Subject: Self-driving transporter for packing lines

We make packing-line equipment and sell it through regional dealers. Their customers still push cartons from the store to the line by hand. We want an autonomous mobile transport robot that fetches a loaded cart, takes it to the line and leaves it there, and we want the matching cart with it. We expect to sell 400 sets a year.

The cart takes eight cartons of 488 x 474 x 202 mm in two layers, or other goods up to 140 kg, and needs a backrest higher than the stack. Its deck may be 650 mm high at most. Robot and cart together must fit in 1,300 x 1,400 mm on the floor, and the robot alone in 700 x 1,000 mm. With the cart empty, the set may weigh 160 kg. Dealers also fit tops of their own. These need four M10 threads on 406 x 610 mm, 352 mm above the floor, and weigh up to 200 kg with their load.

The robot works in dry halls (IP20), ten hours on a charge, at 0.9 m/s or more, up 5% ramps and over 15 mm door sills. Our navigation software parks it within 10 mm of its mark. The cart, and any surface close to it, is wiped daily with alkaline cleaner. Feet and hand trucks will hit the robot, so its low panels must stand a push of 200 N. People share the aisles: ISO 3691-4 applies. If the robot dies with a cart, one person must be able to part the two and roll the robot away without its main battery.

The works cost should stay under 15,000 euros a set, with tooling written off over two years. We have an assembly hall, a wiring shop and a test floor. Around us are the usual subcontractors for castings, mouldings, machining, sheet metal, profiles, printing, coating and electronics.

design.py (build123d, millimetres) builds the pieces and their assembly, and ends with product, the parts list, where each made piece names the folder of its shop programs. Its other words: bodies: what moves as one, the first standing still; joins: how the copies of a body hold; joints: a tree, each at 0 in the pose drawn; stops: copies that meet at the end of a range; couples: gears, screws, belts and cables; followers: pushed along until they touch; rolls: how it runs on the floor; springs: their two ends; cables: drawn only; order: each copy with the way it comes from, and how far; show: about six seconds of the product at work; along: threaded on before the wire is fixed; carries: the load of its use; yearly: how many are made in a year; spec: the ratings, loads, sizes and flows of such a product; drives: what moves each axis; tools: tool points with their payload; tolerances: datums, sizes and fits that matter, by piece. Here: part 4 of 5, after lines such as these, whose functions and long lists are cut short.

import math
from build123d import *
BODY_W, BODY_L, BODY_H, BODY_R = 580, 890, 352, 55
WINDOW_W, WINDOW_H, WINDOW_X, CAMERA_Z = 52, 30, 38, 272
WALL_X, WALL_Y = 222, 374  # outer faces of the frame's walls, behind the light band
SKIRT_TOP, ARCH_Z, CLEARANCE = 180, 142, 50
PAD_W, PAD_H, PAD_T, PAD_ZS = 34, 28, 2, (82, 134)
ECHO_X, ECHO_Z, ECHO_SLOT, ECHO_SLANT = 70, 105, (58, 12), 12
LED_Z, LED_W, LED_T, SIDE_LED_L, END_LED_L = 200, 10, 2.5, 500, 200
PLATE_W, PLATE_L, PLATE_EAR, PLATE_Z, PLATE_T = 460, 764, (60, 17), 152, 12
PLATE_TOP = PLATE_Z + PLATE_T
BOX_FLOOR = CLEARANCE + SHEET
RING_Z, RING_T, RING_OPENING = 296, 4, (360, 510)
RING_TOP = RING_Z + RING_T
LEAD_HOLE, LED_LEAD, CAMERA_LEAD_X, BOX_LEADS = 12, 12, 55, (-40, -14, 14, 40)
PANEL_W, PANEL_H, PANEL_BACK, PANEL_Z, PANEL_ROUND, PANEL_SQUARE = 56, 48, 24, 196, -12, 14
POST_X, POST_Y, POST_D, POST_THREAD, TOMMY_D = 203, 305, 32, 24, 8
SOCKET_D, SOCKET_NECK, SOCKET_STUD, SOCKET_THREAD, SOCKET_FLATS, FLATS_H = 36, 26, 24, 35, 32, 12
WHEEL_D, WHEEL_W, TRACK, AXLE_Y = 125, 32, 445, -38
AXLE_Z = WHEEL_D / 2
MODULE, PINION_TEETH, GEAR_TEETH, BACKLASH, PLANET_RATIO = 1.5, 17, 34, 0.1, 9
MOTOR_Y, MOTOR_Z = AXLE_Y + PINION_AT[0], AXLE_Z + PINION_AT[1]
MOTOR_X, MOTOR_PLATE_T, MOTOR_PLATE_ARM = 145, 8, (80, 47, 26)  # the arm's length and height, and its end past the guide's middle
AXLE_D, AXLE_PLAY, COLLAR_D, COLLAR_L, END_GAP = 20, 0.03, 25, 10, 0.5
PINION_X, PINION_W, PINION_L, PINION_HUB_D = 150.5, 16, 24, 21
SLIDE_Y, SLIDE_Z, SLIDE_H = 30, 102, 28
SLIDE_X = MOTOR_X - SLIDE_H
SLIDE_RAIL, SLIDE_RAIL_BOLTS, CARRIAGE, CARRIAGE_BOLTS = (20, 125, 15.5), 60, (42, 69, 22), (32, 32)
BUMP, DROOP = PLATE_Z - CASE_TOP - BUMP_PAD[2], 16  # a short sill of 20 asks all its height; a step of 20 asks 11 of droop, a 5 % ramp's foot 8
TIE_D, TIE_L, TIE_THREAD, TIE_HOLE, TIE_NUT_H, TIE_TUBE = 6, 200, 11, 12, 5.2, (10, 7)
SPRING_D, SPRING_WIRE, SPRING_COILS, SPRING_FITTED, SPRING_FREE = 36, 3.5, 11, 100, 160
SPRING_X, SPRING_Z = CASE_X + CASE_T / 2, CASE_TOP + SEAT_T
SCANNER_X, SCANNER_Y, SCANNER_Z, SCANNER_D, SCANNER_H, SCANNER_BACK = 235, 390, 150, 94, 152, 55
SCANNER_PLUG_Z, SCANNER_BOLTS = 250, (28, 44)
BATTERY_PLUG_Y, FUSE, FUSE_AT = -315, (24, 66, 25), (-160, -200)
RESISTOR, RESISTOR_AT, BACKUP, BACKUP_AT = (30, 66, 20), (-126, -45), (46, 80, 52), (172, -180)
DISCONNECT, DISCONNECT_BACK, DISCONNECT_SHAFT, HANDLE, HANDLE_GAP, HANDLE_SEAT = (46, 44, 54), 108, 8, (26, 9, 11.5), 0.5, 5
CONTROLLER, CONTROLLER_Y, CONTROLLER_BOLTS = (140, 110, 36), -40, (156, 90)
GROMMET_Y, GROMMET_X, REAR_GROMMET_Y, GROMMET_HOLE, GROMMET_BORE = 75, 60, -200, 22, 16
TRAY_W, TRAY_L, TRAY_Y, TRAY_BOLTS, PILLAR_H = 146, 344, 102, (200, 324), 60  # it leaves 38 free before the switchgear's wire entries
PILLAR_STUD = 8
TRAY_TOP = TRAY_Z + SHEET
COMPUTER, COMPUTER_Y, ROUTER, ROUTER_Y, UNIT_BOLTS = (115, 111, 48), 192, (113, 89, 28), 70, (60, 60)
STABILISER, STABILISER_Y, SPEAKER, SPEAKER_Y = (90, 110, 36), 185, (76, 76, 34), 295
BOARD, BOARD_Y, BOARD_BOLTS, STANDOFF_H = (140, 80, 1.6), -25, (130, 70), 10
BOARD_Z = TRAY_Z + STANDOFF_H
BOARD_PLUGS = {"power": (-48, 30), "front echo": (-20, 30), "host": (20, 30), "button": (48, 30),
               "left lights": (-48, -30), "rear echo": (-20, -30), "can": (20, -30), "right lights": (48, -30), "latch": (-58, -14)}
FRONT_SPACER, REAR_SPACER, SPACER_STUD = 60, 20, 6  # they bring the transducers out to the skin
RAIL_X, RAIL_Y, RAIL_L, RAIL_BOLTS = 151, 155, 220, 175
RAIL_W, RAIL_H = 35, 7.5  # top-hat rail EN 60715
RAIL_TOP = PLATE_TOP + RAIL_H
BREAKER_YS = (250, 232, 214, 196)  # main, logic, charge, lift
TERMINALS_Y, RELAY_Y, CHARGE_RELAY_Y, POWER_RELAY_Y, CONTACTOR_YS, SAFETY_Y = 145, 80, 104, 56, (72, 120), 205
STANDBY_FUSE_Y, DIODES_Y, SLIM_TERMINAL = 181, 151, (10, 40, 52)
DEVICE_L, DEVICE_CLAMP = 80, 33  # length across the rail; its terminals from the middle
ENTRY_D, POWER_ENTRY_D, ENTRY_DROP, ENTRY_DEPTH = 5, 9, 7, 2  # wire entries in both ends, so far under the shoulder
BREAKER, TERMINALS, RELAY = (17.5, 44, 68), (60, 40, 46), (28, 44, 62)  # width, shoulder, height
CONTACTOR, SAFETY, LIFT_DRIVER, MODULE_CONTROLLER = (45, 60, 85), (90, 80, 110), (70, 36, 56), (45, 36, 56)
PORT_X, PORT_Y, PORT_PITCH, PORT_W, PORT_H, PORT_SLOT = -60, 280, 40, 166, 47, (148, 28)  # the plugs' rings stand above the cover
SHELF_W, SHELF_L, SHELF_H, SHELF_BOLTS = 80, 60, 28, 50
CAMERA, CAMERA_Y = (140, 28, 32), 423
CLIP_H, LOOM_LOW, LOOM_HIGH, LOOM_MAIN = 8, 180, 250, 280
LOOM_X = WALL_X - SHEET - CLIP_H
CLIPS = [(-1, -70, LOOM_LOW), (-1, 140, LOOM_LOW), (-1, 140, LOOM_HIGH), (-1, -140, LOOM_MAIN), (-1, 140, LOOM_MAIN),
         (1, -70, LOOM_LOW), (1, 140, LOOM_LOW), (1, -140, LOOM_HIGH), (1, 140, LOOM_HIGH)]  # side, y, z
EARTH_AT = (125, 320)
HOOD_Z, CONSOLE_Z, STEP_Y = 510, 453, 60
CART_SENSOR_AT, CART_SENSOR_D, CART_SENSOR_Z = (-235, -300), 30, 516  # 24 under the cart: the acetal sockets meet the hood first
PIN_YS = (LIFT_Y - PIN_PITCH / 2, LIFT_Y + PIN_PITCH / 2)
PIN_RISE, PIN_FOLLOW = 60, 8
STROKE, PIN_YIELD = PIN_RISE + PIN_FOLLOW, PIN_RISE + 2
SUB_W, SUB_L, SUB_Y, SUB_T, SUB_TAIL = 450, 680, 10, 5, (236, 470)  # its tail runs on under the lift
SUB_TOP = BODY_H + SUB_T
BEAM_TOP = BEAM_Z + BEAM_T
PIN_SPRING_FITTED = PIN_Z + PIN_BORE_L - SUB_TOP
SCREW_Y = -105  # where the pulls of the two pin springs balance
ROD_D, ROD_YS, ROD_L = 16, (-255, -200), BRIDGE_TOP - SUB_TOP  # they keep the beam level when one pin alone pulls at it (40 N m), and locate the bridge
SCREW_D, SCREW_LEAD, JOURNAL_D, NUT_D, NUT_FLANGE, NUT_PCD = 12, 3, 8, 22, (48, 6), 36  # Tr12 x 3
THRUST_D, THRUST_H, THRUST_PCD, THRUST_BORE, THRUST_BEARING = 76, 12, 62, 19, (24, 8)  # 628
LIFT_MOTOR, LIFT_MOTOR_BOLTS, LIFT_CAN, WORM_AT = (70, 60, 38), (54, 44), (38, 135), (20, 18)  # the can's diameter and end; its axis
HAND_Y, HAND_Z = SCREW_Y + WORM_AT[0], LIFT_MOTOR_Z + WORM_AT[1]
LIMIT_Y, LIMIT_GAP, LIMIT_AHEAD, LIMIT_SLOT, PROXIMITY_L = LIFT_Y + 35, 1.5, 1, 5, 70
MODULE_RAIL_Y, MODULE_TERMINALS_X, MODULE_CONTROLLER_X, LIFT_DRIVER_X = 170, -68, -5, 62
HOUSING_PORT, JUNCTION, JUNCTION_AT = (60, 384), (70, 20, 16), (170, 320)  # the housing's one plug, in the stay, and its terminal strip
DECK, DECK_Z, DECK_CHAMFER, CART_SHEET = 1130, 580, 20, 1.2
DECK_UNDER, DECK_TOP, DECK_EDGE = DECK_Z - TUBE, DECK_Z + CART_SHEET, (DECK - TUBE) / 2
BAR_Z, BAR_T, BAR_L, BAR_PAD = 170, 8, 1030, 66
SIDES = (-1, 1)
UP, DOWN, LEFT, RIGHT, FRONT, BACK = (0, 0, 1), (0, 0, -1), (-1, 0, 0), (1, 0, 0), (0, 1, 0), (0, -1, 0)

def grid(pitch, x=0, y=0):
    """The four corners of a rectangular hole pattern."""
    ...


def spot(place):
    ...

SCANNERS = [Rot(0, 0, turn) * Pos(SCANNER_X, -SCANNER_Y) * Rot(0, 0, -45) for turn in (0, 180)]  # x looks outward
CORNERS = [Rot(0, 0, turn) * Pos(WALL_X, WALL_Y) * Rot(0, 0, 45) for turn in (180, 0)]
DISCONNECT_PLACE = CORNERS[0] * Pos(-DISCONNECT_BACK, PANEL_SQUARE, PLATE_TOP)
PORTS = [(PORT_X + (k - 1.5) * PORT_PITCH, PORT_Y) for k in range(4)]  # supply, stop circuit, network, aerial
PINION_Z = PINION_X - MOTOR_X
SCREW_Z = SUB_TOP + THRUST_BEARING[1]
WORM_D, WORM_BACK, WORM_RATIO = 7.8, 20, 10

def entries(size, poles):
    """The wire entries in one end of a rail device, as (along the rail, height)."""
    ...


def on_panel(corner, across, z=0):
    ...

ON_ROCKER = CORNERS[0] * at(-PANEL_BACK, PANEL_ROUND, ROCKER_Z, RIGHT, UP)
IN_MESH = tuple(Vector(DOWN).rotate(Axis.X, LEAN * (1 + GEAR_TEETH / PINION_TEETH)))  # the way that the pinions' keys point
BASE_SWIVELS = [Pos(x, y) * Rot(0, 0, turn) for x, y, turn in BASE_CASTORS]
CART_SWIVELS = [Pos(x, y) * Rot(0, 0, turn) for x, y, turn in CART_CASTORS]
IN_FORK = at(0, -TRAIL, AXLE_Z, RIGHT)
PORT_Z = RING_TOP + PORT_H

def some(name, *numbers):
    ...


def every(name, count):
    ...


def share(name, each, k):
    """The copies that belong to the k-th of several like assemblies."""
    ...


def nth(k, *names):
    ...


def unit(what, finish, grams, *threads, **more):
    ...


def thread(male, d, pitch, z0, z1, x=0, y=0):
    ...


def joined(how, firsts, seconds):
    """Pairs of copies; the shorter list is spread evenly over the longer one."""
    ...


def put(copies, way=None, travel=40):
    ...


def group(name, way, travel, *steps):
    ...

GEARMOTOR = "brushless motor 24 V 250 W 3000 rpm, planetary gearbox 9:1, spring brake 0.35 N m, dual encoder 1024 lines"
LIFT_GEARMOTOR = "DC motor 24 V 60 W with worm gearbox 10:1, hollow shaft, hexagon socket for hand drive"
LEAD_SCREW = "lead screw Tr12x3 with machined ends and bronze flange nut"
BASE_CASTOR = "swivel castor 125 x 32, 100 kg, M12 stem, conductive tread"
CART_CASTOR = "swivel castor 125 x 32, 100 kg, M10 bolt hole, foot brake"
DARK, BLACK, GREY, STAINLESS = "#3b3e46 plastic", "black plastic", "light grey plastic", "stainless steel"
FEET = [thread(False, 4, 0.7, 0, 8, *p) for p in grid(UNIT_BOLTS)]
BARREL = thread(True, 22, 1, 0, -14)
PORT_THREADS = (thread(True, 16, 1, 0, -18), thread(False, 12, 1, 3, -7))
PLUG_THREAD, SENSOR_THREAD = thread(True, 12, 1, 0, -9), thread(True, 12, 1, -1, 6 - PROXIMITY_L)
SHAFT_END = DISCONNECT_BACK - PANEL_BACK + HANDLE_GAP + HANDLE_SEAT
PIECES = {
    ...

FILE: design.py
    "Sensor grommet": unit("rubber grommet 4 x 6", "black rubber", 0.2, material="rubber EPDM"),
    "Buffer": unit("rubber buffer 25 x 30 with M6 stud, cut to 5", "black rubber", 22, thread(True, 6, 1, 0, -SUB_T)),
    "Pillar": unit("hexagon spacer M5 x 60, male and female", "zinc steel", 38, thread(True, 5, 0.8, 0, -PILLAR_STUD), thread(False, 5, 0.8, PILLAR_H, PILLAR_H - 12)),
    **{name: unit(f"hexagon spacer M3 x {h}, male and female", "zinc steel", h / 5, thread(True, 3, 0.5, 0, -SPACER_STUD), thread(False, 3, 0.5, h, h - 9))
       for name, h in (("Front spacer", FRONT_SPACER), ("Rear spacer", REAR_SPACER))},
    "Cable clip": unit("self-adhesive cable clip 9 mm", BLACK, 1),
    "Ring lug": unit("crimp ring terminal M5", "nickel", 0.3),
    "Rail": unit("top-hat rail 35 x 7.5 x 220", "zinc steel", 75),

    "Castor head": unit(BASE_CASTOR, "blackened steel", 300, thread(True, 12, 1.75, PLATE_Z, PLATE_Z + 30)),
    "Castor fork": unit(BASE_CASTOR, "#2a2b2e paint", 480),
    "Castor wheel": unit(BASE_CASTOR, "#232427 plastic", 260),
    "Castor tyre": unit(BASE_CASTOR, "#55575b plastic", 190),
    "Cart castor head": unit(CART_CASTOR, BLACK, 110, thread(False, 10, 1.5, BAR_Z, BAR_Z - 18)),
    "Cart castor fork": unit(CART_CASTOR, BLACK, 230),
    "Cart castor wheel": unit(CART_CASTOR, BLACK, 150),
    "Cart castor tyre": unit(CART_CASTOR, "#dcdcd8 plastic", 160),
    "Planetary case": unit(GEARMOTOR, "aluminium", 480),
    "Planetary output": unit(GEARMOTOR, "steel", 320, thread(False, 4, 0.7, PINION_Z + PINION_L - END_GAP, PINION_Z + PINION_L - 11)),
    "Motor stator": unit(GEARMOTOR, "black paint", 1050),
    "Motor rotor": unit(GEARMOTOR, "steel", 420),
    "Motor brake": unit(GEARMOTOR, "zinc steel", 330),
    "Motor encoder": unit(GEARMOTOR, BLACK, 40),
    "Lift motor": unit(LIFT_GEARMOTOR, "aluminium", 800, *[thread(False, 5, 0.8, LIFT_MOTOR[2], LIFT_MOTOR[2] - 10, *p) for p in grid(LIFT_MOTOR_BOLTS)]),
    "Lift motor output": unit(LIFT_GEARMOTOR, "bronze", 100),
    "Lift motor shaft": unit(LIFT_GEARMOTOR, "steel", 70),
    "Lead screw": unit(LEAD_SCREW, "steel", 80, thread(True, JOURNAL_D, 1, 2 - THRUST_BEARING[1], -THRUST_BEARING[1] - 4.5)),
    "Lead nut": unit(LEAD_SCREW, "bronze", 120),

    "Battery": unit("lithium NMC battery 24 V 40 Ah with protection circuit and thermistor", "#24447a plastic", 7200),
    "Battery fuse": unit("bolt-in fuse 50 A 58 V in a covered holder", BLACK, 60),
    "Disconnect switch": unit("base-mounted switch-disconnector 24 V 63 A with extension shaft", BLACK, 170,
                              {"male": False, "d": 3, "pitch": 0.5, "from": [SHAFT_END, 0, PANEL_Z - PLATE_TOP], "to": [SHAFT_END - 6, 0, PANEL_Z - PLATE_TOP]}),
    "Disconnect knob": unit("handle with 6 mm hexagon socket", "red plastic", 4),
    "Release battery": unit("NiMH back-up module 24 V 0.8 Ah with its charger and 1 A fuse", GREY, 340),
    "Diode terminal": unit("two-level rail terminal with two blocking diodes 1 A", "grey plastic", 20),
    "Standby fuse": unit("rail fuse terminal with 5 x 20 ceramic fuse 160 mA", BLACK, 20),
    "Brake resistor": unit("aluminium-housed braking resistor, 6 x 10 ohm, 50 W", "aluminium", 90),
    "Main breaker": unit("DC circuit breaker 32 A", GREY, 120),
    "Breaker": unit("DC circuit breaker 10 A", GREY, 115),
    "Charge breaker": unit("DC circuit breaker 16 A, for current either way", GREY, 115),
    "Terminal block": unit("rail terminal block, 8 ways, 41 A", "grey plastic", 130),
    "Module terminal block": unit("three-level rail terminal block, 24 ways, 20 A", "grey plastic", 140),
    "Brake relay": unit("relay 24 V 6 A, four break contacts", "#d9822b plastic", 110),
    **dict.fromkeys(("Charge relay", "Power relay"), unit("relay 24 V 16 A", GREY, 80)),
    "Contactor": unit("contactor 24 V 40 A, poles bridged, with mirror contact", GREY, 480),
    "Safety controller": unit("modular safety controller 24 V 6 W with two-axis speed monitor", "yellow plastic", 520),
    "Motor controller": unit("two-channel brushless motor controller 24 V 2 x 30 A with logic supply input, precharge, brake outputs, "
                             "quick-stop input and two safe torque off inputs", "black paint", 620),
    "Stabiliser": unit("DC-DC converter 24 V 150 W", "aluminium", 480, *FEET),
    "Computer": unit("mini computer 24 V 30 W", "#303236 paint", 620, *FEET),
    "Router": unit("wireless router 24 V 6 W", "white plastic", 220, *FEET),
    "Loudspeaker": unit("active loudspeaker 5 W", BLACK, 180, *FEET),
    "Laser scanner": unit("safety laser scanner 270 degrees 24 V 6 W with data port", BLACK, 1200, *[
        {"male": False, "d": 5, "pitch": 0.8, "from": [-SCANNER_BACK, y, z], "to": [12 - SCANNER_BACK, y, z]}
        for y, z in grid(SCANNER_BOLTS, 0, SCANNER_PLUG_Z - SCANNER_Z)]),
    "Depth camera": unit("USB depth camera 5 V 2 W", BLACK, 130, *[thread(False, 4, 0.7, 0, 8, s * SHELF_BOLTS / 2) for s in SIDES]),
    "Ultrasonic sensor": unit("ultrasonic sensor 5 V", BLACK, 15),
    "Side LED strip": unit("RGB LED strip 24 V 4 W, self-adhesive", "white plastic", 14),
    "End LED strip": unit("RGB LED strip 24 V 2 W, self-adhesive", "white plastic", 6),
    "Charging socket": unit("keyed panel socket 24 V 16 A", "nickel", 18, *PORT_THREADS),
    "Supply socket": unit("M12 panel socket, L-coded, 4 poles, 16 A", "nickel", 18, *PORT_THREADS),
    "Supply plug": unit("M12 cable plug, L-coded, 4 poles, 16 A", BLACK, 20, PLUG_THREAD),

    "Safety socket": unit("M12 panel socket, A-coded, 17 poles, 1.5 A", "nickel", 18, *PORT_THREADS),
    "Safety plug": unit("M12 cable plug, A-coded, 17 poles, 1.5 A", "yellow plastic", 20, PLUG_THREAD),
    "Network socket": unit("M12 panel socket, X-coded, 8 poles, Ethernet", "nickel", 18, *PORT_THREADS),
    "Network plug": unit("M12 cable plug, X-coded, 8 poles, Ethernet", "green plastic", 20, PLUG_THREAD),
    "Aerial socket": unit("coaxial bulkhead socket", "nickel", 18, *PORT_THREADS),
    "Aerial plug": unit("coaxial cable plug", "nickel", 20, PLUG_THREAD),
    "Housing socket": unit("M12 panel socket, A-coded, 12 poles, 1.5 A", "nickel", 18, *PORT_THREADS),  # 12 and 17 poles don't mate
    "Housing plug": unit("M12 cable plug, A-coded, 12 poles, 1.5 A", BLACK, 20, PLUG_THREAD),
    "Terminal strip": unit("terminal strip, 12 ways, on a self-adhesive base", GREY, 25),
    "Module controller": unit("Ethernet I/O controller 24 V 2 W, 8 inputs, 4 outputs", GREY, 140),
    "Power button": unit("lit push button 16 mm 24 V", "nickel", 20, PORT_THREADS[0]),
    "Charging switch": unit("snap-in rocker switch 21 x 15, 10 A", BLACK, 5),
    "Service socket": unit("snap-in USB socket 21 x 15", BLACK, 5),
    "Lift driver": unit("DC motor driver 24 V 8 A with current sensing and digital inputs", BLACK, 190),
    "Limit sensor": unit("inductive sensor M12 24 V, range 4 mm", "nickel", 30, SENSOR_THREAD),
    **dict.fromkeys(("Down sensor", "Pin sensor"), unit("inductive safety sensor M12 24 V, range 4 mm, two tested outputs, PL d", "nickel", 30, SENSOR_THREAD)),
    "Cart sensor": unit("optical proximity sensor M30 24 V, range set to 45 mm", "nickel", 130, thread(True, CART_SENSOR_D, 1.5, -1, 6 - PROXIMITY_L)),
    "Stop button": unit("emergency stop button head, 22 mm", "red plastic", 40, BARREL),
    "Reset button": unit("lit push button head, 22 mm", "#8fa3c8 plastic", 20, BARREL),
    "Pilot lamp": unit("pilot lamp head, 22 mm", "white plastic", 15, BARREL),
    "Selector": unit("selector head with spring return, 22 mm", BLACK, 25, BARREL),
    "Contact block": unit("contact block 24 V 2 A, three contacts and LED", "grey plastic", 35, thread(False, 22, 1, 0, -15)),
    "Antenna": unit("stub antenna 2.4 and 5 GHz", BLACK, 45, thread(True, 12, 1, 0, -14)),
    "Carton": unit("carton of packing material", "#a67c52 paint", 8000, material="card", prop=True),
}
PIECES["Post"]["threads"] = [thread(False, 12, 1.75, 0, POST_THREAD), thread(False, 12, 1.75, RING_Z - PLATE_TOP, RING_Z - PLATE_TOP - POST_THREAD)]
PIECES["Module socket"]["threads"] = [thread(True, 12, 1.75, -3, -SOCKET_STUD), thread(False, 10, 1.5, BODY_H - RING_TOP, BODY_H - RING_TOP - SOCKET_THREAD)]

DRIVES = [(1, -1, "left"), (2, 1, "right")]  # copy, side, name
CASTORS = [("castor", "Castor", "base", k, p) for k, p in enumerate(BASE_SWIVELS, 1)]
CASTORS += [("cart castor", "Cart castor", "cart", k, p) for k, p in enumerate(CART_SWIVELS, 1)]
MOTOR_PARTS = ("Planetary case", "Motor stator", "Motor brake", "Motor encoder")
CASES, PIN_SPRINGS, CUPS = ["Left gear case-1", "Gear case-1"], ["Pin spring-1", "Front pin spring-1"], ["Slotted socket-1", "Round socket-1"]
CART_COUNTS = {"Deck tube": 4, "Deck corner": 4, "Cross tube": 2, "Stringer": 2, "Deck sheet": 1, "Leg": 4, "Gusset": 4, "Castor bar": 2, "Keel": 4, "Side screen": 2,
               "Guard post": 2, "Guard corner": 2, "Guard rail": 1, "Centre post": 1, "Ledge": 1, "Coupling plate": 1, "Round socket": 1,
               "Slotted socket": 1, "Socket screw": 8, "Cart castor head": 6, "Castor bolt": 6, "Carton": 8}

BODIES = {
    "base": ["Chassis plate-1"],
    "lift": ["Lift beam-1", "Lead nut-1", *every("Flange screw", 2), *every("Beam bush", 2), *every("Bush screw", 8)],
    "lift screw": ["Lead screw-1", "Lift motor output-1", "Lift bearing inner ring-1", "Journal nut-1"],
    "lift rotor": ["Lift motor shaft-1"],
    "cart": [copy for name, count in CART_COUNTS.items() for copy in every(name, count)],
}
JOINTS = [
    {"name": "lift", "type": "slide", "on": "base", "moves": "lift", "at": [0, ROD_YS[1], BEAM_TOP], "axis": UP, "range": [-STROKE, 0]},
    {"name": "lift screw", "type": "hinge", "on": "base", "moves": "lift screw", "at": [0, SCREW_Y, SCREW_Z], "axis": UP},
    {"name": "lift rotor", "type": "hinge", "on": "base", "moves": "lift rotor", "at": [LIFT_CAN[1] / 2, HAND_Y, HAND_Z], "axis": RIGHT},
    # No guide joins the two: the cart stands on its own castors while the robot, pins down, drives out or in
    {"name": "dock", "type": "slide", "on": "base", "moves": "cart", "at": [0, 0, DECK_UNDER], "axis": BACK, "range": [0, DECK],
     "after": {"lift": -STROKE}, "comes_out": True},
]
COUPLES = [{"follows": "lift screw", "drive": "lift", "ratio": -360 / SCREW_LEAD, "between": ["Lead screw-1", "Lead nut-1"], "unit": True},
           {"follows": "lift rotor", "drive": "lift screw", "ratio": WORM_RATIO, "between": ["Lift motor shaft-1", "Lift motor output-1"], "unit": True}]
STOPS = [{"joint": "lift", "at": 0, "between": ["Lift beam-1", "Guide bush-1"]}, {"joint": "lift", "at": -STROKE, "between": ["Lift beam-1", "Buffer-1"]}]
SPRINGS, FOLLOWERS = [], []

for k, (pin, y, coil, cup) in enumerate(zip(("rear pin", "front pin"), PIN_YS, PIN_SPRINGS, CUPS), 1):
    BODIES[pin] = [*nth(k, "Coupling pin", "Pin collar"), coil, *share("Pin screw", 3, k)]
    JOINTS.append({"name": pin, "type": "slide", "on": "lift", "moves": pin, "at": [0, y, BEAM_TOP], "axis": UP, "range": [-PIN_YIELD, PIN_FOLLOW]})
    STOPS += [{"joint": pin, "at": PIN_FOLLOW, "between": [f"Pin collar-{k}", "Lift beam-1"]},
              {"joint": pin, "at": -PIN_YIELD, "between": nth(k, "Coupling pin", "Spring guide")}]
    SPRINGS.append({"copy": coil, "from": ["base", [0, y, SUB_TOP]], "to": [pin, [0, y, SUB_TOP + PIN_SPRING_FITTED]]})
    FOLLOWERS.append({"joint": pin, "between": [f"Coupling pin-{k}", cup], "toward": 1})

for k, s, side in DRIVES:
    sprung, wheel, gear, motor = (f"{side} {name}" for name in ("suspension", "wheel", "pinion", "rotor"))
    BODIES[sprung] = [CASES[k - 1], *nth(k, "Motor plate", "Guide carriage", "Bearing spacer", "Bearing cap", "Lip seal", *MOTOR_PARTS),
                      *nth(k, "Tie rod", "Spring seat", "Seat nut", "Tie tube", "Lock nut", "Case screw", "Short motor screw"),
                      *share("Bump pad", 2, k), *share("Dowel", 2, k), *share("Axle bearing outer ring", 2, k),
                      *share("Cap screw", 4, k), *share("Motor screw", 3, k), *share("Carriage screw", 4, k)]
    BODIES[wheel] = [*nth(k, "Axle", "Wheel gear", "Seal sleeve", "Wheel hub", "Tread", "Axle key", "Hub key"),
                     *share("Axle bearing inner ring", 2, k), *share("End washer", 2, k), *share("End screw", 2, k)]
    BODIES[gear] = nth(k, "Planetary output", "Pinion", "Pinion key", "Pinion washer", "Pinion screw")
    BODIES[motor] = nth(k, "Motor rotor")
    JOINTS += [
        {"name": sprung, "type": "slide", "on": "base", "moves": sprung, "at": [s * (SLIDE_X + SLIDE_RAIL[2] / 2), SLIDE_Y, SLIDE_Z], "axis": UP, "range": [-DROOP, BUMP]},
        {"name": wheel, "type": "hinge", "on": sprung, "moves": wheel, "at": [s * TRACK / 2, AXLE_Y, AXLE_Z], "axis": LEFT},
        {"name": gear, "type": "hinge", "on": sprung, "moves": gear, "at": [s * MOTOR_X, MOTOR_Y, MOTOR_Z], "axis": LEFT},
        {"name": motor, "type": "hinge", "on": sprung, "moves": motor, "at": [s * GROMMET_X, MOTOR_Y, MOTOR_Z], "axis": LEFT},
    ]
    COUPLES += [{"follows": gear, "drive": wheel, "ratio": -GEAR_TEETH / PINION_TEETH, "between": nth(k, "Pinion", "Wheel gear")},
                {"follows": motor, "drive": gear, "ratio": PLANET_RATIO, "between": nth(k, "Motor rotor", "Planetary output"), "unit": True}]
    STOPS += [{"joint": sprung, "at": -DROOP, "between": nth(k, "Lock nut", "Stop sleeve")},
              {"joint": sprung, "at": BUMP, "between": [f"Bump pad-{2 * k}", "Chassis plate-1"]}]
    SPRINGS.append({"copy": f"Spring-{k}", "from": [sprung, [s * SPRING_X, AXLE_Y, SPRING_Z]], "to": ["base", [s * SPRING_X, AXLE_Y, SPRING_Z + SPRING_FITTED]]})

for name, piece, carrier_body, k, place in CASTORS:
    swivel, wheel, hub = f"{name} {k} swivel", f"{name} {k} wheel", Plane(place * IN_FORK)
    BODIES[swivel], BODIES[wheel] = nth(k, f"{piece} fork"), nth(k, f"{piece} wheel", f"{piece} tyre")
    JOINTS += [{"name": swivel, "type": "hinge", "on": carrier_body, "moves": swivel, "at": [*spot(place), ARCH_Z], "axis": UP},
               {"name": wheel, "type": "hinge", "on": swivel, "moves": wheel, "at": list(hub.origin), "axis": list(-hub.z_dir)}]

WALL_COPIES = [*every("Side wall", 2), "Rear wall-1", "Front wall-1"]
PANELS = ["Charging panel-1", "Corner panel-1"]
SKIRT_COPIES = [*every("Side skirt", 2), "Rear skirt-1", "Front skirt-1"]
LED_COPIES = every("Side LED strip", 2) + every("End LED strip", 2)
BAND_COPIES = every("Side diffuser", 2) + every("End diffuser", 2)
LEFT_DEVICES = ["Main breaker-1", *every("Breaker", 2), "Charge breaker-1", "Standby fuse-1", "Terminal block-1", "Charge relay-1", "Brake relay-1", "Power relay-1"]
RIGHT_DEVICES = [*every("Contactor", 2), "Diode terminal-1", "Safety controller-1"]
MODULE_DEVICES = ["Module terminal block-1", "Module controller-1", "Lift driver-1"]
OUTWARD = [RIGHT, LEFT, BACK, FRONT]

JOINS = [
    # TIG seams of frame, subframe, housing and cart
    *joined("weld", ["Battery box-1", "Front box-1", *WALL_COPIES, *PANELS], ["Chassis plate-1"]),
    *joined("weld", [*every("Side member", 2), "Cross member-1"], ["Subframe-1"]), *joined("weld", every("Side member", 2), ["Cross member-1"]),
    *joined("weld", ["Left side-1", "Right side-1"] * 2, ["Hood-1", "Console-1"]), ["Hood-1", "Console-1", "weld"], ["Key tube-1", "Right side-1", "weld"],
    *joined("weld", every("Deck corner", 4), some("Deck tube", 1, 2, 2, 3, 3, 4, 4, 1)),
    *joined("weld", every("Cross tube", 2), some("Deck tube", 2, 4, 2, 4)),
    *joined("weld", every("Stringer", 2), every("Cross tube", 2) * 2),
    *joined("weld", ["Deck sheet-1"], every("Deck tube", 4)),
    *joined("weld", ["Coupling plate-1"], every("Cross tube", 2) + every("Stringer", 2)),
    *joined("weld", every("Leg", 4), every("Cross tube", 2)),
    *joined("weld", every("Leg", 4), every("Castor bar", 2) * 2),
    *joined("weld", every("Gusset", 4), every("Leg", 4)),
    *joined("weld", every("Gusset", 4), every("Cross tube", 2)),
    *joined("weld", every("Keel", 4), every("Castor bar", 2) * 2),
    *joined("weld", every("Side screen", 2) * 2, every("Leg", 4)),
    *joined("weld", [*every("Guard post", 2), "Centre post-1"], ["Deck tube-1"]),
    *joined("weld", every("Guard corner", 2), every("Guard post", 2)),
    *joined("weld", [*every("Guard corner", 2), "Centre post-1", "Ledge-1"], ["Guard rail-1"]),

    *joined("press", every("Wall nut", 8), WALL_COPIES),
    *joined("press", every("Shelf nut", 2), ["Front wall-1"]),
    *joined("press", every("Port bracket nut", 2), ["Top frame-1"]),
    *joined("press", every("Bridge nut", 8), ["Lift bridge-1"]),
    *joined("press", every("Stay nut", 2), ["Hood stay-1"]),
    *joined("press", every("Standoff", 6), ["Tray-1"]),
    *joined("press", every("Pad stud", 2), every("Charging pad", 2)),
    *joined("press", every("Hanger dowel", 4), every("Hanger", 2)),
    *joined("press", every("Scanner dowel", 4), every("Scanner bracket", 2)),
    *joined("press", every("Dowel", 4), CASES),
    *joined("press", every("Axle bearing inner ring", 4), every("Axle", 2)),
    *joined("press", every("Axle bearing outer ring", 4), CASES),
    *joined("press", every("Lip seal", 2), every("Bearing cap", 2)),
    *joined("overmould", every("Tread", 2), every("Wheel hub", 2)),

    *joined("glue", every("Skirt bracket", 8), SKIRT_COPIES),
    *[[f"Cable clip-{k}", f"Side wall-{1 if s > 0 else 2}", "glue"] for k, (s, y, z) in enumerate(CLIPS, 1)],
    *joined("glue", LED_COPIES, WALL_COPIES), ["Battery pad-1", "Battery strap-1", "glue"],
    *joined("glue", every("Bump pad", 4), CASES), *joined("glue", every("Stop sleeve", 2), every("Spring bridge", 2)),
    ["Terminal strip-1", "Console-1", "glue"],
    *joined("snap", ["Charging cover-1", "Button cover-1"], ["Chassis plate-1"]),  # they pull off by hand, for the sockets behind them
    *joined("snap", ["Charging switch-1", "Service socket-1"], PANELS),
    *joined("snap", LEFT_DEVICES, ["Rail-1"]),
    *joined("snap", RIGHT_DEVICES, ["Rail-2"]),
    *joined("snap", MODULE_DEVICES, ["Rail-3"]),
    *joined("rests", share("Carton", 4, 1), ["Deck sheet-1"]),
    *joined("rests", share("Carton", 4, 2), share("Carton", 4, 1)),

    # Medium-strength threadlocker where a thread turns or shakes; these undo with a key
    *joined("glue", every("End screw", 4), every("Axle", 2)),
    *joined("glue", every("Pinion screw", 2), every("Planetary output", 2)),
    *joined("glue", every("Motor screw", 6), CASES), *joined("glue", every("Case screw", 2), CASES),
    *joined("glue", every("Short motor screw", 2), every("Motor plate", 2)),
    *joined("glue", every("Rail stop screw", 4), every("Hanger", 2)),
    *joined("glue", every("Cap screw", 8), CASES),
    *joined("glue", every("Hanger screw", 4), every("Hanger", 2)),
    *joined("glue", every("Guide screw", 4), every("Guide rail", 2)),
    *joined("glue", every("Carriage screw", 8), every("Guide carriage", 2)),
    *joined("glue", every("Tie rod", 2), CASES),
    *joined("glue", every("Castor head", 4) + every("Module socket", 4), every("Post", 4) * 2),
    *joined("glue", every("Pin screw", 6), every("Coupling pin", 2)),
    *joined("glue", every("Castor bolt", 6), every("Cart castor head", 6)),
    ["Journal nut-1", "Lead screw-1", "glue"],
]


def drive_steps(k, s, side):
    """One drive, built on the bench and screwed under the plate."""
    out, inward = (s, 0, 0), (-s, 0, 0)
    first, second = 2 * k - 1, 2 * k
    bearing = ("Axle bearing inner ring", "Axle bearing outer ring")
    return [
        *group(f"{side} drive", DOWN, 230,
               put(CASES[k - 1]), put(share("Dowel", 2, k), inward),
               *group(f"{side} axle", out, 100, put(f"Axle-{k}"), put(nth(first, *bearing), inward), put(f"Bearing spacer-{k}", out, 60),
                      put(nth(second, *bearing), out, 50), put(f"Axle key-{k}", (0, s, 0), 10)),
               *group(f"{side} cap", out, 50, put(f"Bearing cap-{k}"), put(f"Lip seal-{k}", out)),
               put(share("Cap screw", 4, k), out),
               # The seal goes over the bare axle; the sleeve then opens its lip from the air side, and the hub's key comes last.
               put(f"Seal sleeve-{k}", out), put(f"Hub key-{k}", (0, s, 0), 10),
               put(f"Wheel gear-{k}", inward), put(f"End washer-{first}", inward), put(f"End screw-{first}", inward),
               put(f"Motor plate-{k}", inward, 60), put(f"Case screw-{k}", inward),
               *group(f"{side} gearmotor", inward, 60, put(nth(k, *MOTOR_PARTS, "Motor rotor", "Planetary output")),
                      put(f"Pinion key-{k}", IN_MESH, 10), put(f"Pinion-{k}", out), put(f"Pinion washer-{k}", out), put(f"Pinion screw-{k}", out)),
               put([*share("Motor screw", 3, k), f"Short motor screw-{k}"], inward),
               put([*share("Bump pad", 2, k), f"Tie rod-{k}"], UP), *[put(copy, UP, TIE_L) for copy in nth(k, "Spring seat", "Seat nut", "Tie tube")],
               *group(f"{side} guide", FRONT, 80, put(f"Hanger-{k}"), put(share("Hanger dowel", 2, k), UP),
                      put(nth(k, "Guide rail", "Guide carriage"), out), put(share("Guide screw", 2, k), inward),
                      put(f"Rail stop-{k}", DOWN), put(share("Rail stop screw", 2, k), DOWN), put(f"Rail end screw-{k}", out)),
               put(share("Carriage screw", 4, k), out),
               *group(f"{side} road wheel", out, 60, put(f"Wheel hub-{k}"), {"put": [f"Tread-{k}"], "in_place": "poured"}),
               put(f"End washer-{second}", out), put(f"End screw-{second}", out)),
        put(share("Hanger screw", 2, k), UP),
        put(f"Spring-{k}", UP, TIE_L),
        *group(f"{side} spring bridge", UP, 160, put(f"Spring bridge-{k}"), put(f"Spring cap-{k}", DOWN, 70)),
        put(f"Stop sleeve-{k}", UP, 90), put(f"Lock nut-{k}", UP, 70), put(share("Spring bridge screw", 2, k), UP),
    ]


def skin_steps(k):
    """Skirt, lights and diffuser of one of the four sides."""
    way = OUTWARD[k - 1]
    pads = [step for n in (1, 2) for step in group(f"pad {n}", FRONT, 30, put(f"Charging pad-{n}"), put(f"Pad stud-{n}", FRONT))]
    screws = share("Diffuser screw", 3, k) if k < 3 else some("Diffuser screw", 2 * k + 1, 2 * k + 2)
    return [
        *group(f"skirt {k}", way, 100, put(SKIRT_COPIES[k - 1]), put(share("Skirt bracket", 2, k), [-v for v in way], 60),
               *([*pads, *[put(every(name, 2), BACK) for name in ("Pad nut", "Ring lug", "Lug nut")]] if way == FRONT else [])),
        put(share("Skirt screw", 2, k), DOWN, 20),
        put(LED_COPIES[k - 1], way, 60), put(BAND_COPIES[k - 1], way, 80), put(screws, way),
    ]


FRAME_STEPS = [
    put("Chassis plate-1"), put(["Battery box-1", "Front box-1"], DOWN), put(PANELS, UP),
    *[step for k, wall in enumerate(WALL_COPIES, 1) for step in group(
        f"wall {k}", UP, 150, put(wall), put(share("Wall nut", 2, k), DOWN, 140), *([put(every("Shelf nut", 2), BACK)] if k == 4 else []))],
    put(every("Grommet", 5), UP), put("Earth screw-1", UP),
    {"put": ["Disconnect switch-1"], "path": [[15, 15, 0], [0, 0, 150]]},
    put("Disconnect knob-1", (-1, -1, 0)), put("Knob screw-1", (-1, -1, 0)),
    put(["Battery fuse-1", "Brake resistor-1"], UP, 150), {"put": ["Release battery-1"], "path": [[0, 0, 10], [-20, 0, 0], [0, 0, 140]]},
    put(every("Foot screw", 8), UP),
    *[put(f"Wall grommet-{k}", way) for k, way in enumerate(OUTWARD[:3], 1)], put(every("Wall grommet", 10)[3:], FRONT),
    *[{"put": [f"Cable clip-{k}" for k, clip in enumerate(CLIPS, 1) if clip[0] == s], "path": [[-40 * s, 0, 0], [0, 0, 150]]} for s in SIDES],
    put(every("Front spacer", 4), FRONT), put(some("Ultrasonic sensor", 1, 2), FRONT), put(share("Sensor screw", 4, 1), FRONT),
    put(every("Sensor bracket", 2), DOWN), put(every("Sensor bracket screw", 4), DOWN),
    *[put(copies, (s, 0, 0)) for k, s, side in DRIVES
      for copies in ([f"Sensor grommet-{k}", *share("Rear spacer", 2, k)], f"Ultrasonic sensor-{k + 2}", share("Sensor screw", 2, k + 2))],
    put(["Charging socket-1", "Charging switch-1"], (-1, -1, 0)), put("Panel nut-1", (1, 1, 0), 20),
    put(["Power button-1", "Service socket-1"], (1, 1, 0)), put("Panel nut-2", (-1, -1, 0), 20),
    *[step for k in (1, 2) for step in group(f"scanner bracket {k}", UP, 150, put(f"Scanner bracket-{k}"), put(share("Scanner dowel", 2, k), DOWN))],
    put(every("Scanner bracket screw", 4), DOWN),
    *[put(nth(k, "Castor head", "Castor fork", "Castor wheel", "Castor tyre"), DOWN) for k in range(1, 5)],
    put(every("Post", 4), UP, 150),
    *[step for drive in DRIVES for step in drive_steps(*drive)],
    *[step for k in range(1, 5) for step in skin_steps(k)],
]
ELECTRIC_STEPS = [
    put("Laser scanner-1", (1, -1, 0), 120), *[put(share(name, 4, 1), (-1, 1, 0), 25) for name in ("Scanner washer", "Scanner screw")],
    put("Laser scanner-2", (-1, 1, 0), 120), *[put(share(name, 4, 2), (1, -1, 0), 25) for name in ("Scanner washer", "Scanner screw")],
    put(["Stabiliser-1", "Loudspeaker-1"], UP, 260), put(every("Box screw", 8), DOWN),
    put("Motor controller-1", UP, 150), put(every("Controller screw", 4), UP),
    put(every("Rail", 2), UP, 150), put(every("Rail screw", 4), UP), put(every("Pillar", 4), UP, 150),
    *group("tray", UP, 100, put("Tray-1"), put(every("Standoff", 6), DOWN), put(["Computer-1", "Router-1", "Interface board-1"], UP),
           put(every("Unit screw", 8), DOWN), put(every("Board screw", 6), UP)),
    put(every("Tray screw", 4), UP), put(LEFT_DEVICES + RIGHT_DEVICES, UP, 150),
    put("Camera shelf-1", FRONT), put(every("Shelf screw", 2), FRONT), put("Depth camera-1", UP, 60), put(every("Camera screw", 2), DOWN, 15),
    *group("top frame", UP, 80, put("Top frame-1"), put(every("Port bracket nut", 2), DOWN),
           *group("ports", UP, 40, put("Port bracket-1"), put(["Supply socket-1", "Safety socket-1", "Network socket-1", "Aerial socket-1"], UP),
                  put(every("Connector nut", 4), DOWN)),
           put(every("Port bracket screw", 2), UP)),
    put(every("Frame screw", 8), UP), put(every("Module socket", 4), UP),
    put("Battery-1", UP, 300), *group("strap", UP, 160, put("Battery strap-1"), put("Battery pad-1", DOWN, 100)), put(every("Strap screw", 2), UP),
    put("Charging cover-1", (-1, -1, 0), 70), put("Button cover-1", (1, 1, 0), 70), put("Top cover-1", UP, 160), put(every("Cover ring", 4), UP),
]
MODULE_STEPS = [
    *group("lift unit", UP, 60,
           put("Subframe-1"), put("Cross member-1", UP), put(every("Side member", 2), UP, 50),
           put([*every("Buffer", 2), "Rail-3"], UP), put(every("Module rail screw", 2), UP),
           put(every("Spring guide", 2) + every("Lift rod", 2), UP), put(every("Rod screw", 4), DOWN), put(PIN_SPRINGS, UP, 150),
           *group("beam", UP, 220, put("Lift beam-1"), put(["Lead screw-1", "Lead nut-1"], DOWN, 60), put(every("Flange screw", 2), DOWN),
                  *group("fixed bearing", DOWN, 40, put("Thrust housing-1"), put(["Lift bearing outer ring-1", "Lift bearing inner ring-1"], DOWN)),
                  put("Journal nut-1", DOWN), put(every("Beam bush", 2), UP), put(every("Bush screw", 8), UP),
                  *[step for k in (1, 2) for step in group(f"pin {k}", DOWN, 140, put(f"Coupling pin-{k}"), put(f"Pin collar-{k}", DOWN),
                                                           put(share("Pin screw", 3, k), DOWN))]),
           put(every("Thrust screw", 2), UP),
           *group("bridge", UP, 220, put("Lift bridge-1"), put(every("Bridge nut", 8), DOWN),
                  {"put": ["Lift motor-1", "Lift motor output-1", "Lift motor shaft-1"], "path": [[0, 0, -50], [0, 35, 0], [160, 0, 0]]},
                  put(every("Lift motor screw", 4), UP), put(["Down sensor-1", "Limit sensor-1", *every("Pin sensor", 2)], LEFT, 80),
                  put(share("Limit nut", 4, 1), LEFT), put(share("Limit nut", 4, 2), RIGHT, 60)),
           put(every("Bridge washer", 4), UP), put(every("Bridge screw", 4), UP),
           *[step for k in (1, 2) for step in group(f"guide {k}", UP, 130, put(f"Guide bush-{k}"), put(f"Wiper-{k}", UP))],
           put(MODULE_DEVICES, UP),
           *group("stay", UP, 40, put("Hood stay-1"), put(every("Stay nut", 2), DOWN), put("Housing socket-1", FRONT), put("Connector nut-5", BACK)),
           put(every("Stay screw", 2), UP)),
    put(every("Module washer", 4), UP), put(every("Module bolt", 4), UP, 50), put(["Supply plug-1", "Safety plug-1", "Network plug-1", "Aerial plug-1"], UP),
    put("Housing plug-1", FRONT),
    *group("housing", UP, 270,
           put("Console-1"), put("Hood-1", UP), put("Left side-1", LEFT),
           *group("right side", RIGHT, 140, put("Right side-1"), put("Key tube-1", LEFT)),
           put(["Stop button-1", "Reset button-1", "Pilot lamp-1", "Selector-1"], FRONT), put(every("Contact block", 4), BACK),
           put(["Antenna-1", "Cart sensor-1"], UP, 60), put("Cart sensor nut-1", UP), put(["Antenna nut-1", "Cart sensor nut-2", "Terminal strip-1"], DOWN, 60)),
    put(every("Hood screw", 8) + every("Console screw", 2), UP),
]
CART_STEPS = [
    *group("cart", UP, 600,
           put("Deck tube-1"), put(some("Deck corner", 1, 4), UP, 50), put("Deck tube-2", UP, 50), put("Deck tube-4", UP, 50),
           put(every("Cross tube", 2), UP, 50), put(some("Deck corner", 2, 3), UP, 50), put("Deck tube-3", FRONT),
           put(every("Stringer", 2), UP, 50), put("Deck sheet-1", UP), put([*every("Leg", 4), "Coupling plate-1"], DOWN), put(every("Gusset", 4), DOWN),
           put(every("Castor bar", 2), DOWN), put(every("Keel", 4), DOWN), put("Side screen-1", RIGHT), put("Side screen-2", LEFT),
           put([*every("Guard post", 2), "Centre post-1"], UP), put(every("Guard corner", 2), UP), put("Guard rail-1", UP, 60), put("Ledge-1", UP),
           put(["Round socket-1", "Slotted socket-1"], DOWN, 60), put(every("Socket screw", 8), DOWN),
           *[put(nth(k, "Cart castor head", "Cart castor fork", "Cart castor wheel", "Cart castor tyre"), DOWN, 60) for k in range(1, 7)],
           *[{"put": some("Castor bolt", k, k + 2, k + 4), "path": [[0, 0, 30], [60 * s, 0, 0]]} for k, s in enumerate(SIDES, 1)]),
    put(share("Carton", 4, 1), UP, 450), put(share("Carton", 4, 2), UP, 250),
]


def cable(d, *corners, finish="black rubber", rides=None):
    """A cable through corners, bent at three diameters' radius and more; its first stretch may ride on a sprung drive."""
    line = [Vector(*c) for c in corners]
    ways = [(b - a).normalized() for a, b in zip(line, line[1:])]
    points = [(line[0], ways[0])]
    for corner, way_in, way_out in zip(line[1:], ways, ways[1:]):
        reach = 3.1 * d * math.tan(math.radians(way_in.get_angle(way_out)) / 2)
        points += [(corner - way_in * reach, way_in), (corner + way_out * reach, way_out)]
    points.append((line[-1], ways[-1]))
    return {"d": d, "finish": finish, "through": [[rides if rides and k < 2 else "base", list(p), list(way)] for k, (p, way) in enumerate(points)]}


def header(name, z, shift=0):
    """From a plug of the interface board straight up to z."""
    x, y = BOARD_PLUGS[name]
    return (x + shift, BOARD_Y + y, BOARD_Z + BOARD[2]), (x + shift, BOARD_Y + y, z)


def behind(place, depth):
    return tuple((place * Pos(0, 0, -depth)).position)


def entry(x, y, size, poles=1, k=0):
    """The floor of a wire entry of the rail device at y, in its end at x."""
    along, height = entries(size, poles)[k]
    return (x + math.copysign(ENTRY_DEPTH, math.copysign(RAIL_X, x) - x), y + along, RAIL_TOP + height)


def before(point, x):
    """The corner at x from which a wire runs straight into an entry."""
    return (x, *point[1:])


POWER, DATA = "#b3261e rubber", "grey rubber"
IN_X, OUT_X = RAIL_X - DEVICE_CLAMP, RAIL_X + DEVICE_CLAMP  # terminals of the rail devices
IN_END, OUT_END = RAIL_X - DEVICE_L / 2, RAIL_X + DEVICE_L / 2
ON_BREAKER, ON_TERMINALS = (RAIL_TOP + size[1] for size in (BREAKER, TERMINALS))
MAIN_IN, MAIN_OUT = (entry(-x, BREAKER_YS[0], BREAKER) for x in (OUT_END, IN_END))
LOGIC_OUT, LIFT_IN = entry(-OUT_END, BREAKER_YS[1], BREAKER), entry(-IN_END, BREAKER_YS[3], BREAKER)
FEED_IN, LINK_OUT = (entry(x, CONTACTOR_YS[1], CONTACTOR, 4, 3) for x in (IN_END, OUT_END))
LINK_IN, DRIVE_OUT, LIFT_OUT = (entry(x, CONTACTOR_YS[0], CONTACTOR, 4, k) for x, k in ((OUT_END, 0), (IN_END, 0), (IN_END, 1)))
STANDBY_IN, STANDBY_OUT = (entry(-x, STANDBY_FUSE_Y, SLIM_TERMINAL) for x in (OUT_END, IN_END))
DIODES_OUTER, DIODES_INNER = (entry(x, DIODES_Y, SLIM_TERMINAL) for x in (OUT_END, IN_END))
COIL_LOW, COIL_HIGH = (entry(-IN_END, POWER_RELAY_Y, BREAKER, 2, k) for k in (0, 1))
RESISTOR_IN, BACKUP_FEED, SAFE_STOP = entry(-IN_END, RELAY_Y, RELAY, 3, 1), entry(-OUT_END, TERMINALS_Y, TERMINALS, 8), entry(IN_END, SAFETY_Y, SAFETY, 12)
SWITCH_OUT, SWITCH_IN = (spot(DISCONNECT_PLACE * Pos(0, s * DISCONNECT[1] / 4)) for s in SIDES)
ON_STRIP, ON_DRIVER = (SUB_TOP + RAIL_H + size[1] for size in (TERMINALS, LIFT_DRIVER))
NEAR_Y, FAR_Y = MODULE_RAIL_Y - DEVICE_CLAMP, MODULE_RAIL_Y + DEVICE_CLAMP
COMPUTER_PORT, ROUTER_PORT = COMPUTER[0] / 2 + 6, ROUTER[0] / 2 + 6
COMPUTER_FRONT, CONTROLLER_FRONT = COMPUTER_Y + COMPUTER[1] / 2, CONTROLLER_Y + CONTROLLER[1] / 2
CONTROLLER_SIDE, ON_FUSE, ON_SWITCH, PLUG_TOP = CONTROLLER[0] / 2, PLATE_TOP + FUSE[2], PLATE_TOP + DISCONNECT[2], PORT_Z + 39
JUNCTION_Z, JUNCTION_REAR, JUNCTION_FRONT = CONSOLE_Z - 12, JUNCTION_AT[1] - JUNCTION[1] / 2, JUNCTION_AT[1] + JUNCTION[1] / 2
SCANNER_PLUGS, SCANNER_DATA = ([tuple((p * Pos(-SCANNER_BACK - 16, 0, SCANNER_PLUG_Z + up)).position) for p in SCANNERS] for up in (-1, 4))

# The looms lie under the covers
# Single cores: 8 mm is 10 mm2 and 6 mm is 6 mm2, behind the 50 A fuse and the 32 A breaker; red 4 mm is 2.5 mm2, behind the 10 and 16 A breakers.
# The minus runs from the pack to the motor controller and on to the terminal block. Other cables hold their own return;
# Rail        source                                               volts  amps     feeds
# battery     pack, 50 A fuse, disconnect, 32 A main breaker       24     32       all rails below
# drive       two contactors in series                             24     2 x 16   motor controller's power stage and brake outputs, both motors
# lift        the same contactors, breaker 2, supply socket        24     10       lift driver, lift motor (6 A peak)
# standby     breaker 1, 160 mA fuse beside breaker 2              24     0.02     power relay's coil, the board's latch; nothing while off
# logic       breaker 1, power relay, stabiliser, terminal block   24     6        computer, router, safety controller, scanners, board, release
#                                                                                  battery's charger, motor controller's logic; module by the supply socket
# release     its own 0.8 Ah battery and 1 A fuse                  24     0.5      both brakes, while the selector is held
# charge      socket, or pads and relay; 16 A charge breaker       24     10       battery
# 5 V, 3.3 V  converter and regulator on the interface board       5      0.5      ultrasonic sensors, CAN, RS-232, gyroscope
# The power button pulls in the power relay; the board holds it, and drops it once the computer has shut down or the pack is low.
# Each motor, brake and encoder has its own cable to the motor controller, which stays awake and counts on through a stop.
# Each encoder's second output, the scanners and the charging switch go to the safety controller; so do, by the safety socket, stop button,
# reset, brake release, both pin sensors and the down sensor. It picks the scanners' fields by speed and by the last three: the narrow ones
# only while the down sensor answers and neither pin sensor does; else, and on any fault, the cart's wide ones, which leave out its legs.
# On a stop it commands the motor controller's quick stop by a lead of its own, and the motors brake at 9 N m, or at 8 in reverse with a cart on. At standstill, or as soon as the
# speed lags 0.1 s behind that ramp, it takes both torque-off channels away and drops the contactors, which cuts drives and lift and applies
# the brakes, and the brake relay, which lays each motor's windings on a star of 10 ohm resistors.
# It closes the charge relay only at the dock, so the bare pads are dead elsewhere.
# The selector on the module's front is the brake release. It springs back, and lies in series with the stop button's third contact, so letting
# go or a stop applies the brakes. It feeds them through diodes from the release battery, also with the pack flat, tripped or isolated.
# The scanners' ranges go to the computer. The module controller, on the network socket, reads all the module's sensors and works lift driver
# and lamp. It moves the lift only at rest at a station: there it reports a cart as coupled if both pins are seated with the beam up, and else
# draws them down. Under way the pins ride past their sensors on ramps and sills, and the beam stays up. LED strips go to the board.
CABLES = [
    # Battery, fuse, disconnect, main breaker, its busbar to breaker 1 and the charge breaker, contactors, motor controller, breaker 2
    cable(8, (-64, BATTERY_PLUG_Y, 266), (-100, BATTERY_PLUG_Y, 266), (FUSE_AT[0], -177, 266), (FUSE_AT[0], -177, ON_FUSE), finish=POWER),
    cable(8, (FUSE_AT[0], -223, ON_FUSE), (FUSE_AT[0], -223, 248), (*SWITCH_IN, 248), (*SWITCH_IN, ON_SWITCH), finish=POWER),
    cable(8, (*SWITCH_OUT, ON_SWITCH), (*SWITCH_OUT, LOOM_MAIN), (-LOOM_X, -200, LOOM_MAIN), (-LOOM_X, 170, LOOM_MAIN),
          (-214, BREAKER_YS[0], LOOM_MAIN), before(MAIN_IN, -214), MAIN_IN, finish=POWER),
    cable(6, (-125, BREAKER_YS[0], ON_BREAKER + 3), (-125, BREAKER_YS[2], ON_BREAKER + 3), finish=POWER),
    cable(8, MAIN_OUT, before(MAIN_OUT, -60), (40, FEED_IN[1], MAIN_OUT[2]), (80, FEED_IN[1], MAIN_OUT[2]), before(FEED_IN, 101), FEED_IN, finish=POWER),
    cable(6, LINK_OUT, before(LINK_OUT, 209), before(LINK_IN, 209), LINK_IN, finish=POWER),
    cable(8, DRIVE_OUT, before(DRIVE_OUT, 82), (101, -20, 181), (CONTROLLER_SIDE, -20, 181), finish=POWER),
    cable(6, LIFT_OUT, before(LIFT_OUT, 89), (89, LIFT_OUT[1], 275), (-92, LIFT_OUT[1], 275), (-92, LIFT_IN[1], 275), before(LIFT_IN, -92), LIFT_IN, finish=POWER),
    # Three phases of each motor, from its terminals on the controller to the brake relay, and on to the resistors
    *[cable(7, (x, CONTROLLER_FRONT, z), (x, y, z), (-84, y, z), (-84, y + 44, z), (-IN_END, y + 44, z), finish=POWER) for x, y, z in ((-38, 38, 178), (38, 46, 171))],
    cable(5, RESISTOR_IN, before(RESISTOR_IN, -84), (-84, 25, 210), (RESISTOR_AT[0], -20, 210), (RESISTOR_AT[0], -20, PLATE_TOP + RESISTOR[2]), finish=POWER),
    # Return
    cable(8, (-16, BATTERY_PLUG_Y, 266), (105, BATTERY_PLUG_Y, 266), (105, BATTERY_PLUG_Y, 185), (105, -82, 185), (CONTROLLER_SIDE, -82, 185)),
    cable(6, (-CONTROLLER_SIDE, -6, 189), (-90, -6, 189), (-90, 130, 189), (-IN_END, 130, 189)),
    # Standby: breaker 1 to the fuse; from there to the power relay's coil and the board's diode; the coil's other end to the board's latch
    cable(4, LOGIC_OUT, before(LOGIC_OUT, -203), before(STANDBY_IN, -203), STANDBY_IN, finish=POWER),
    cable(2, STANDBY_OUT, before(STANDBY_OUT, -104), (-104, 150, 216), (-104, 75, 216), before(COIL_HIGH, -104), COIL_HIGH, finish=POWER),
    cable(2, *header("latch", 254, -1.25), (-101, 20, 254), (-101, 60, 228), (-101, 150, 228), before(STANDBY_OUT, -101), STANDBY_OUT, finish=POWER),
    cable(2, *header("latch", 257, 1.25), (-97, 20, 257), before(COIL_LOW, -97), COIL_LOW),
    # Brake release: the battery's charger, its output, out to the selector and back, on to the brakes' terminals
    cable(4, BACKUP_FEED, before(BACKUP_FEED, -204), (-204, 36, 234), (-135, 10, 234), (-135, -100, 234), (135, -100, 234), (165, -160, 234),
          (165, -160, PLATE_TOP + BACKUP[2])),
    cable(3, (188, BACKUP_AT[1] + BACKUP[1] / 2, 195), (188, -128, 195), (202, -100, 195), before(DIODES_OUTER, 202), DIODES_OUTER),
    cable(3, DIODES_INNER, before(DIODES_INNER, 79), (79, DIODES_Y, 282), (79, 262, 282), (PORTS[1][0] + 4, 296, 276), (PORTS[1][0] + 4, PORT_Y, 300),
          (PORTS[1][0] + 4, PORT_Y, PORT_Z - 18)),

    cable(3, DIODES_INNER, before(DIODES_INNER, 93), (93, 70, 195), (84, 20, 190), (84, -50, 190), (CONTROLLER_SIDE, -50, 190)),
    # Logic supply
    cable(4, (-OUT_X, BREAKER_YS[1], ON_BREAKER), (-OUT_X, BREAKER_YS[1], 250), (-OUT_X, POWER_RELAY_Y + 4, 250), (-OUT_X, POWER_RELAY_Y + 4, ON_BREAKER), finish=POWER),
    cable(4, (-IN_END, POWER_RELAY_Y, 196), (-74, POWER_RELAY_Y, 196), (-74, 135, 196), (-74, 135, 130), (-25, STABILISER_Y + 42, 130),
          (-25, STABILISER_Y + 42, 94), finish=POWER),
    cable(3, (-IN_END, 122, 195), (-99, 122, 195), (-99, -30, 190), (-CONTROLLER_SIDE, -30, 190)),
    cable(4, (-25, STABILISER_Y - 35, 94), (-25, STABILISER_Y - 35, 200), (-IN_END, STABILISER_Y - 35, 200), finish=POWER),
    cable(4, (-IN_X, COMPUTER_Y - 25, ON_TERMINALS), (-IN_X, COMPUTER_Y - 25, 250), (-COMPUTER_PORT, COMPUTER_Y - 25, 250)),
    cable(3, (-IN_X, 120, ON_TERMINALS), (-IN_X, 120, 240), (-90, ROUTER_Y + 25, 240), (-ROUTER_PORT, ROUTER_Y + 25, 240)),
    cable(4, *header("power", 263), (-75, 110, 263), (-IN_X, 140, 263), (-IN_X, 140, ON_TERMINALS)),
    cable(4, (-IN_END, 170, 199), (IN_END, 170, 199)),
    # Data
    cable(4, (COMPUTER_PORT, COMPUTER_Y - 25, 250), (85, COMPUTER_Y - 25, 250), (85, ROUTER_Y + 25, 240), (ROUTER_PORT, ROUTER_Y + 25, 240), finish=DATA),
    cable(4, *header("host", 260), (95, 30, 260), (95, COMPUTER_Y + 25, 250), (COMPUTER_PORT, COMPUTER_Y + 25, 250), finish=DATA),
    cable(4, (-COMPUTER_PORT, COMPUTER_Y + 25, 250), (-78, COMPUTER_Y + 25, 250), (-75, 320, CAMERA_Z), (-CAMERA_LEAD_X, 345, CAMERA_Z),
          (-CAMERA_LEAD_X, CAMERA_Y - CAMERA[1] / 2, CAMERA_Z), finish=DATA),
    cable(4, (ROUTER_PORT, ROUTER_Y - 25, 240), (97, ROUTER_Y - 25, 240), (97, 185, 237), (IN_END, 185, 237), finish=DATA),
    cable(3, *header("can", 255), (20, -110, 255), (20, -110, 182), (20, CONTROLLER_Y - CONTROLLER[1] / 2, 182), finish=DATA),
    cable(3, (0, COMPUTER_FRONT, 240), (0, SPEAKER_Y, 240), (0, SPEAKER_Y, BOX_FLOOR + SPEAKER[2])),
    cable(4, SCANNER_DATA[0], (160, -315, 254), (130, -250, 256), (130, -90, 256), (103, -60, 256), (103, COMPUTER_Y, 262), (COMPUTER[0] / 2, COMPUTER_Y, 262), finish=DATA),
    cable(4, SCANNER_DATA[1], (-155, 310, 254), (20, 310, 254), (20, COMPUTER_FRONT, 254), finish=DATA),
    # Stop circuit: quick stop and both torque-off channels, scanners, contactor coils, brake relay, charging switch
    cable(4, SAFE_STOP, before(SAFE_STOP, 98), (106, 110, 246), (106, 30, 246), (112, -36, 186), (CONTROLLER_SIDE, -36, 186), finish="yellow rubber"),
    cable(4, SCANNER_PLUGS[0], (165, -320, 250), (165, -250, 250), (LOOM_X, -200, LOOM_HIGH), (LOOM_X, 175, LOOM_HIGH), (OUT_END, 175, 249), finish=DATA),
    cable(4, SCANNER_PLUGS[1], (-163, 318, 250), (140, 318, 245), (140, SAFETY_Y + SAFETY[0] / 2, 245), finish=DATA),
    *[cable(3, (IN_END, 180, z), (100, 180, z), (100, y, z), (IN_END, y, z)) for y, z in zip(CONTACTOR_YS, (182, 190))],
    cable(3, (IN_END, 192, 202.6), (72, 192, 202.6), (72, RELAY_Y + 6, 202.6), (-IN_END, RELAY_Y + 6, 200)),
    cable(3, behind(ON_ROCKER, 17), behind(ON_ROCKER, 32), (-150, -355, 178), (125, -355, 180), (143, -320, 178), (143, -122, 178),
          (LOOM_X, -100, LOOM_LOW), (LOOM_X, 200, LOOM_LOW), (OUT_END, 200, LOOM_LOW)),
    # Charging socket and pads, power button, service socket
    *[cable(4, behind(on_panel(CORNERS[0], PANEL_ROUND) * Pos(0, up), 18), (-165, -300, PANEL_Z + up), (-165, -270, LOOM_LOW + up), (-LOOM_X, -225, LOOM_LOW + up),
            (-LOOM_X, y, LOOM_LOW + up), (-OUT_END, y, LOOM_LOW + up), finish=colour) for up, y, colour in ((2, BREAKER_YS[2], POWER), (-2, 168, "black rubber"))],
    *[cable(4, (0, 406, pad), (0, 392, pad), (x, 362, ECHO_Z), (x, 308, ECHO_Z), (x, 308, z), (x, y, z), (-IN_END, y, z), finish=colour)
      for pad, x, y, z, colour in zip(PAD_ZS, BOX_LEADS[1:], (CHARGE_RELAY_Y, 160), (178, 184), (POWER, "black rubber"))],
    cable(4, (-OUT_X, CHARGE_RELAY_Y, ON_BREAKER), (-OUT_X, CHARGE_RELAY_Y, 240), (-OUT_X, BREAKER_YS[2], 240), (-OUT_X, BREAKER_YS[2], ON_BREAKER), finish=POWER),
    cable(3, (IN_END, 200, 202.6), (66, 200, 202.6), (66, CHARGE_RELAY_Y, 202.6), (-IN_END, CHARGE_RELAY_Y, 205)),
    cable(3, *header("button", 268), (75, 40, 268), (75, 262, 268), (120, 300, PANEL_Z), (170, 305, PANEL_Z), behind(on_panel(CORNERS[1], PANEL_ROUND), 18)),
    cable(3, (45, COMPUTER_FRONT, 236), (45, 268, 236), (110, 335, 215), (165, 342, PANEL_Z), behind(on_panel(CORNERS[1], PANEL_SQUARE), 17), finish=DATA),
    # LED strips
    cable(2, *header("right lights", 256, 3), (203, -70, 235), (203, 30, 235), (203, 262, LED_Z), (WALL_X + 2, 262, LED_Z), (WALL_X + 2, SIDE_LED_L / 2 - 2, LED_Z)),
    cable(2, *header("right lights", 249, -3), (140, -110, 245), (140, -300, LED_Z), (112, -345, LED_Z), (112, -WALL_Y - 2, LED_Z), (END_LED_L / 2 - 2, -WALL_Y - 2, LED_Z)),
    cable(2, *header("left lights", 250, -3), (-150, -110, 250), (-200, -262, LED_Z), (-WALL_X - 2, -262, LED_Z), (-WALL_X - 2, 2 - SIDE_LED_L / 2, LED_Z)),
    cable(2, *header("left lights", 258, 3), (-LOOM_X, -65, LOOM_HIGH), (-LOOM_X, 225, LOOM_HIGH), (-150, 285, 244), (-112, 345, LED_Z), (-112, WALL_Y + 2, LED_Z),
          (2 - END_LED_L / 2, WALL_Y + 2, LED_Z)),
    # Top connectors: lift and logic supply, stop circuit, network, aerial
    cable(4, (PORTS[0][0] + 3, PORT_Y, PORT_Z - 18), (PORTS[0][0] + 3, PORT_Y, 200), (-170, 274, 200), (-211, 274, 200), (-211, BREAKER_YS[3], 200),
          (-OUT_END, BREAKER_YS[3], 200), finish=POWER),
    cable(5, (PORTS[0][0] - 3, PORT_Y, PORT_Z - 18), (PORTS[0][0] - 3, PORT_Y, 262), (-160, 240, 262), (-177, 160, 262), (-177, 160, ON_TERMINALS)),
    cable(5, (*PORTS[1], PORT_Z - 18), (*PORTS[1], 215), (160, 275, 215), (160, SAFETY_Y + SAFETY[0] / 2, 215)),
    cable(4, (*PORTS[2], PORT_Z - 18), (*PORTS[2], 262), (PORTS[2][0], COMPUTER_FRONT, 262), finish=DATA),
    cable(3, (*PORTS[3], PORT_Z - 18), (*PORTS[3], 289), (PORTS[3][0], ROUTER_Y + 25, 289), (PORTS[3][0], ROUTER_Y + 25, TRAY_TOP + ROUTER[2])),
    # Static-discharge leads from the frame to the cover
    *[cable(2, (EARTH_AT[0] + 3 * s, EARTH_AT[1], PLATE_TOP + 2), (EARTH_AT[0] + 3 * s, EARTH_AT[1], 180), (CAMERA_LEAD_X + 2 * s, 345, CAMERA_Z),
            (CAMERA_LEAD_X + 2 * s, 392 - 3 * s, CAMERA_Z), (110 + 20 * s, 392 - 3 * s, CAMERA_Z), (110 + 20 * s, BODY_L / 2 - 5, CAMERA_Z), finish="#7fae2b rubber")
      for s in SIDES],
    # Module: plugs, supplies of driver and controller, the driver's commands, motor, sensors
    *[cable(d, (*port, PLUG_TOP), (*port, 426), (x, FAR_Y, 426), (x, FAR_Y, z))
      for port, d, x, z in zip(PORTS, (6, 5, 4), (-90, -76, -20), (ON_STRIP, ON_STRIP, ON_DRIVER))],
    cable(5, (-60, MODULE_RAIL_Y - DEVICE_L / 2, 380), (-60, 105, 380), (50, 105, 380), (50, MODULE_RAIL_Y - DEVICE_L / 2, 380), finish=POWER),
    cable(4, (MODULE_TERMINALS_X + TERMINALS[0] / 2, 150, 390), (MODULE_CONTROLLER_X - MODULE_CONTROLLER[0] / 2, 150, 390)),
    cable(4, (MODULE_CONTROLLER_X + MODULE_CONTROLLER[0] / 2, 150, 390), (LIFT_DRIVER_X - LIFT_DRIVER[0] / 2, 150, 390), finish=DATA),
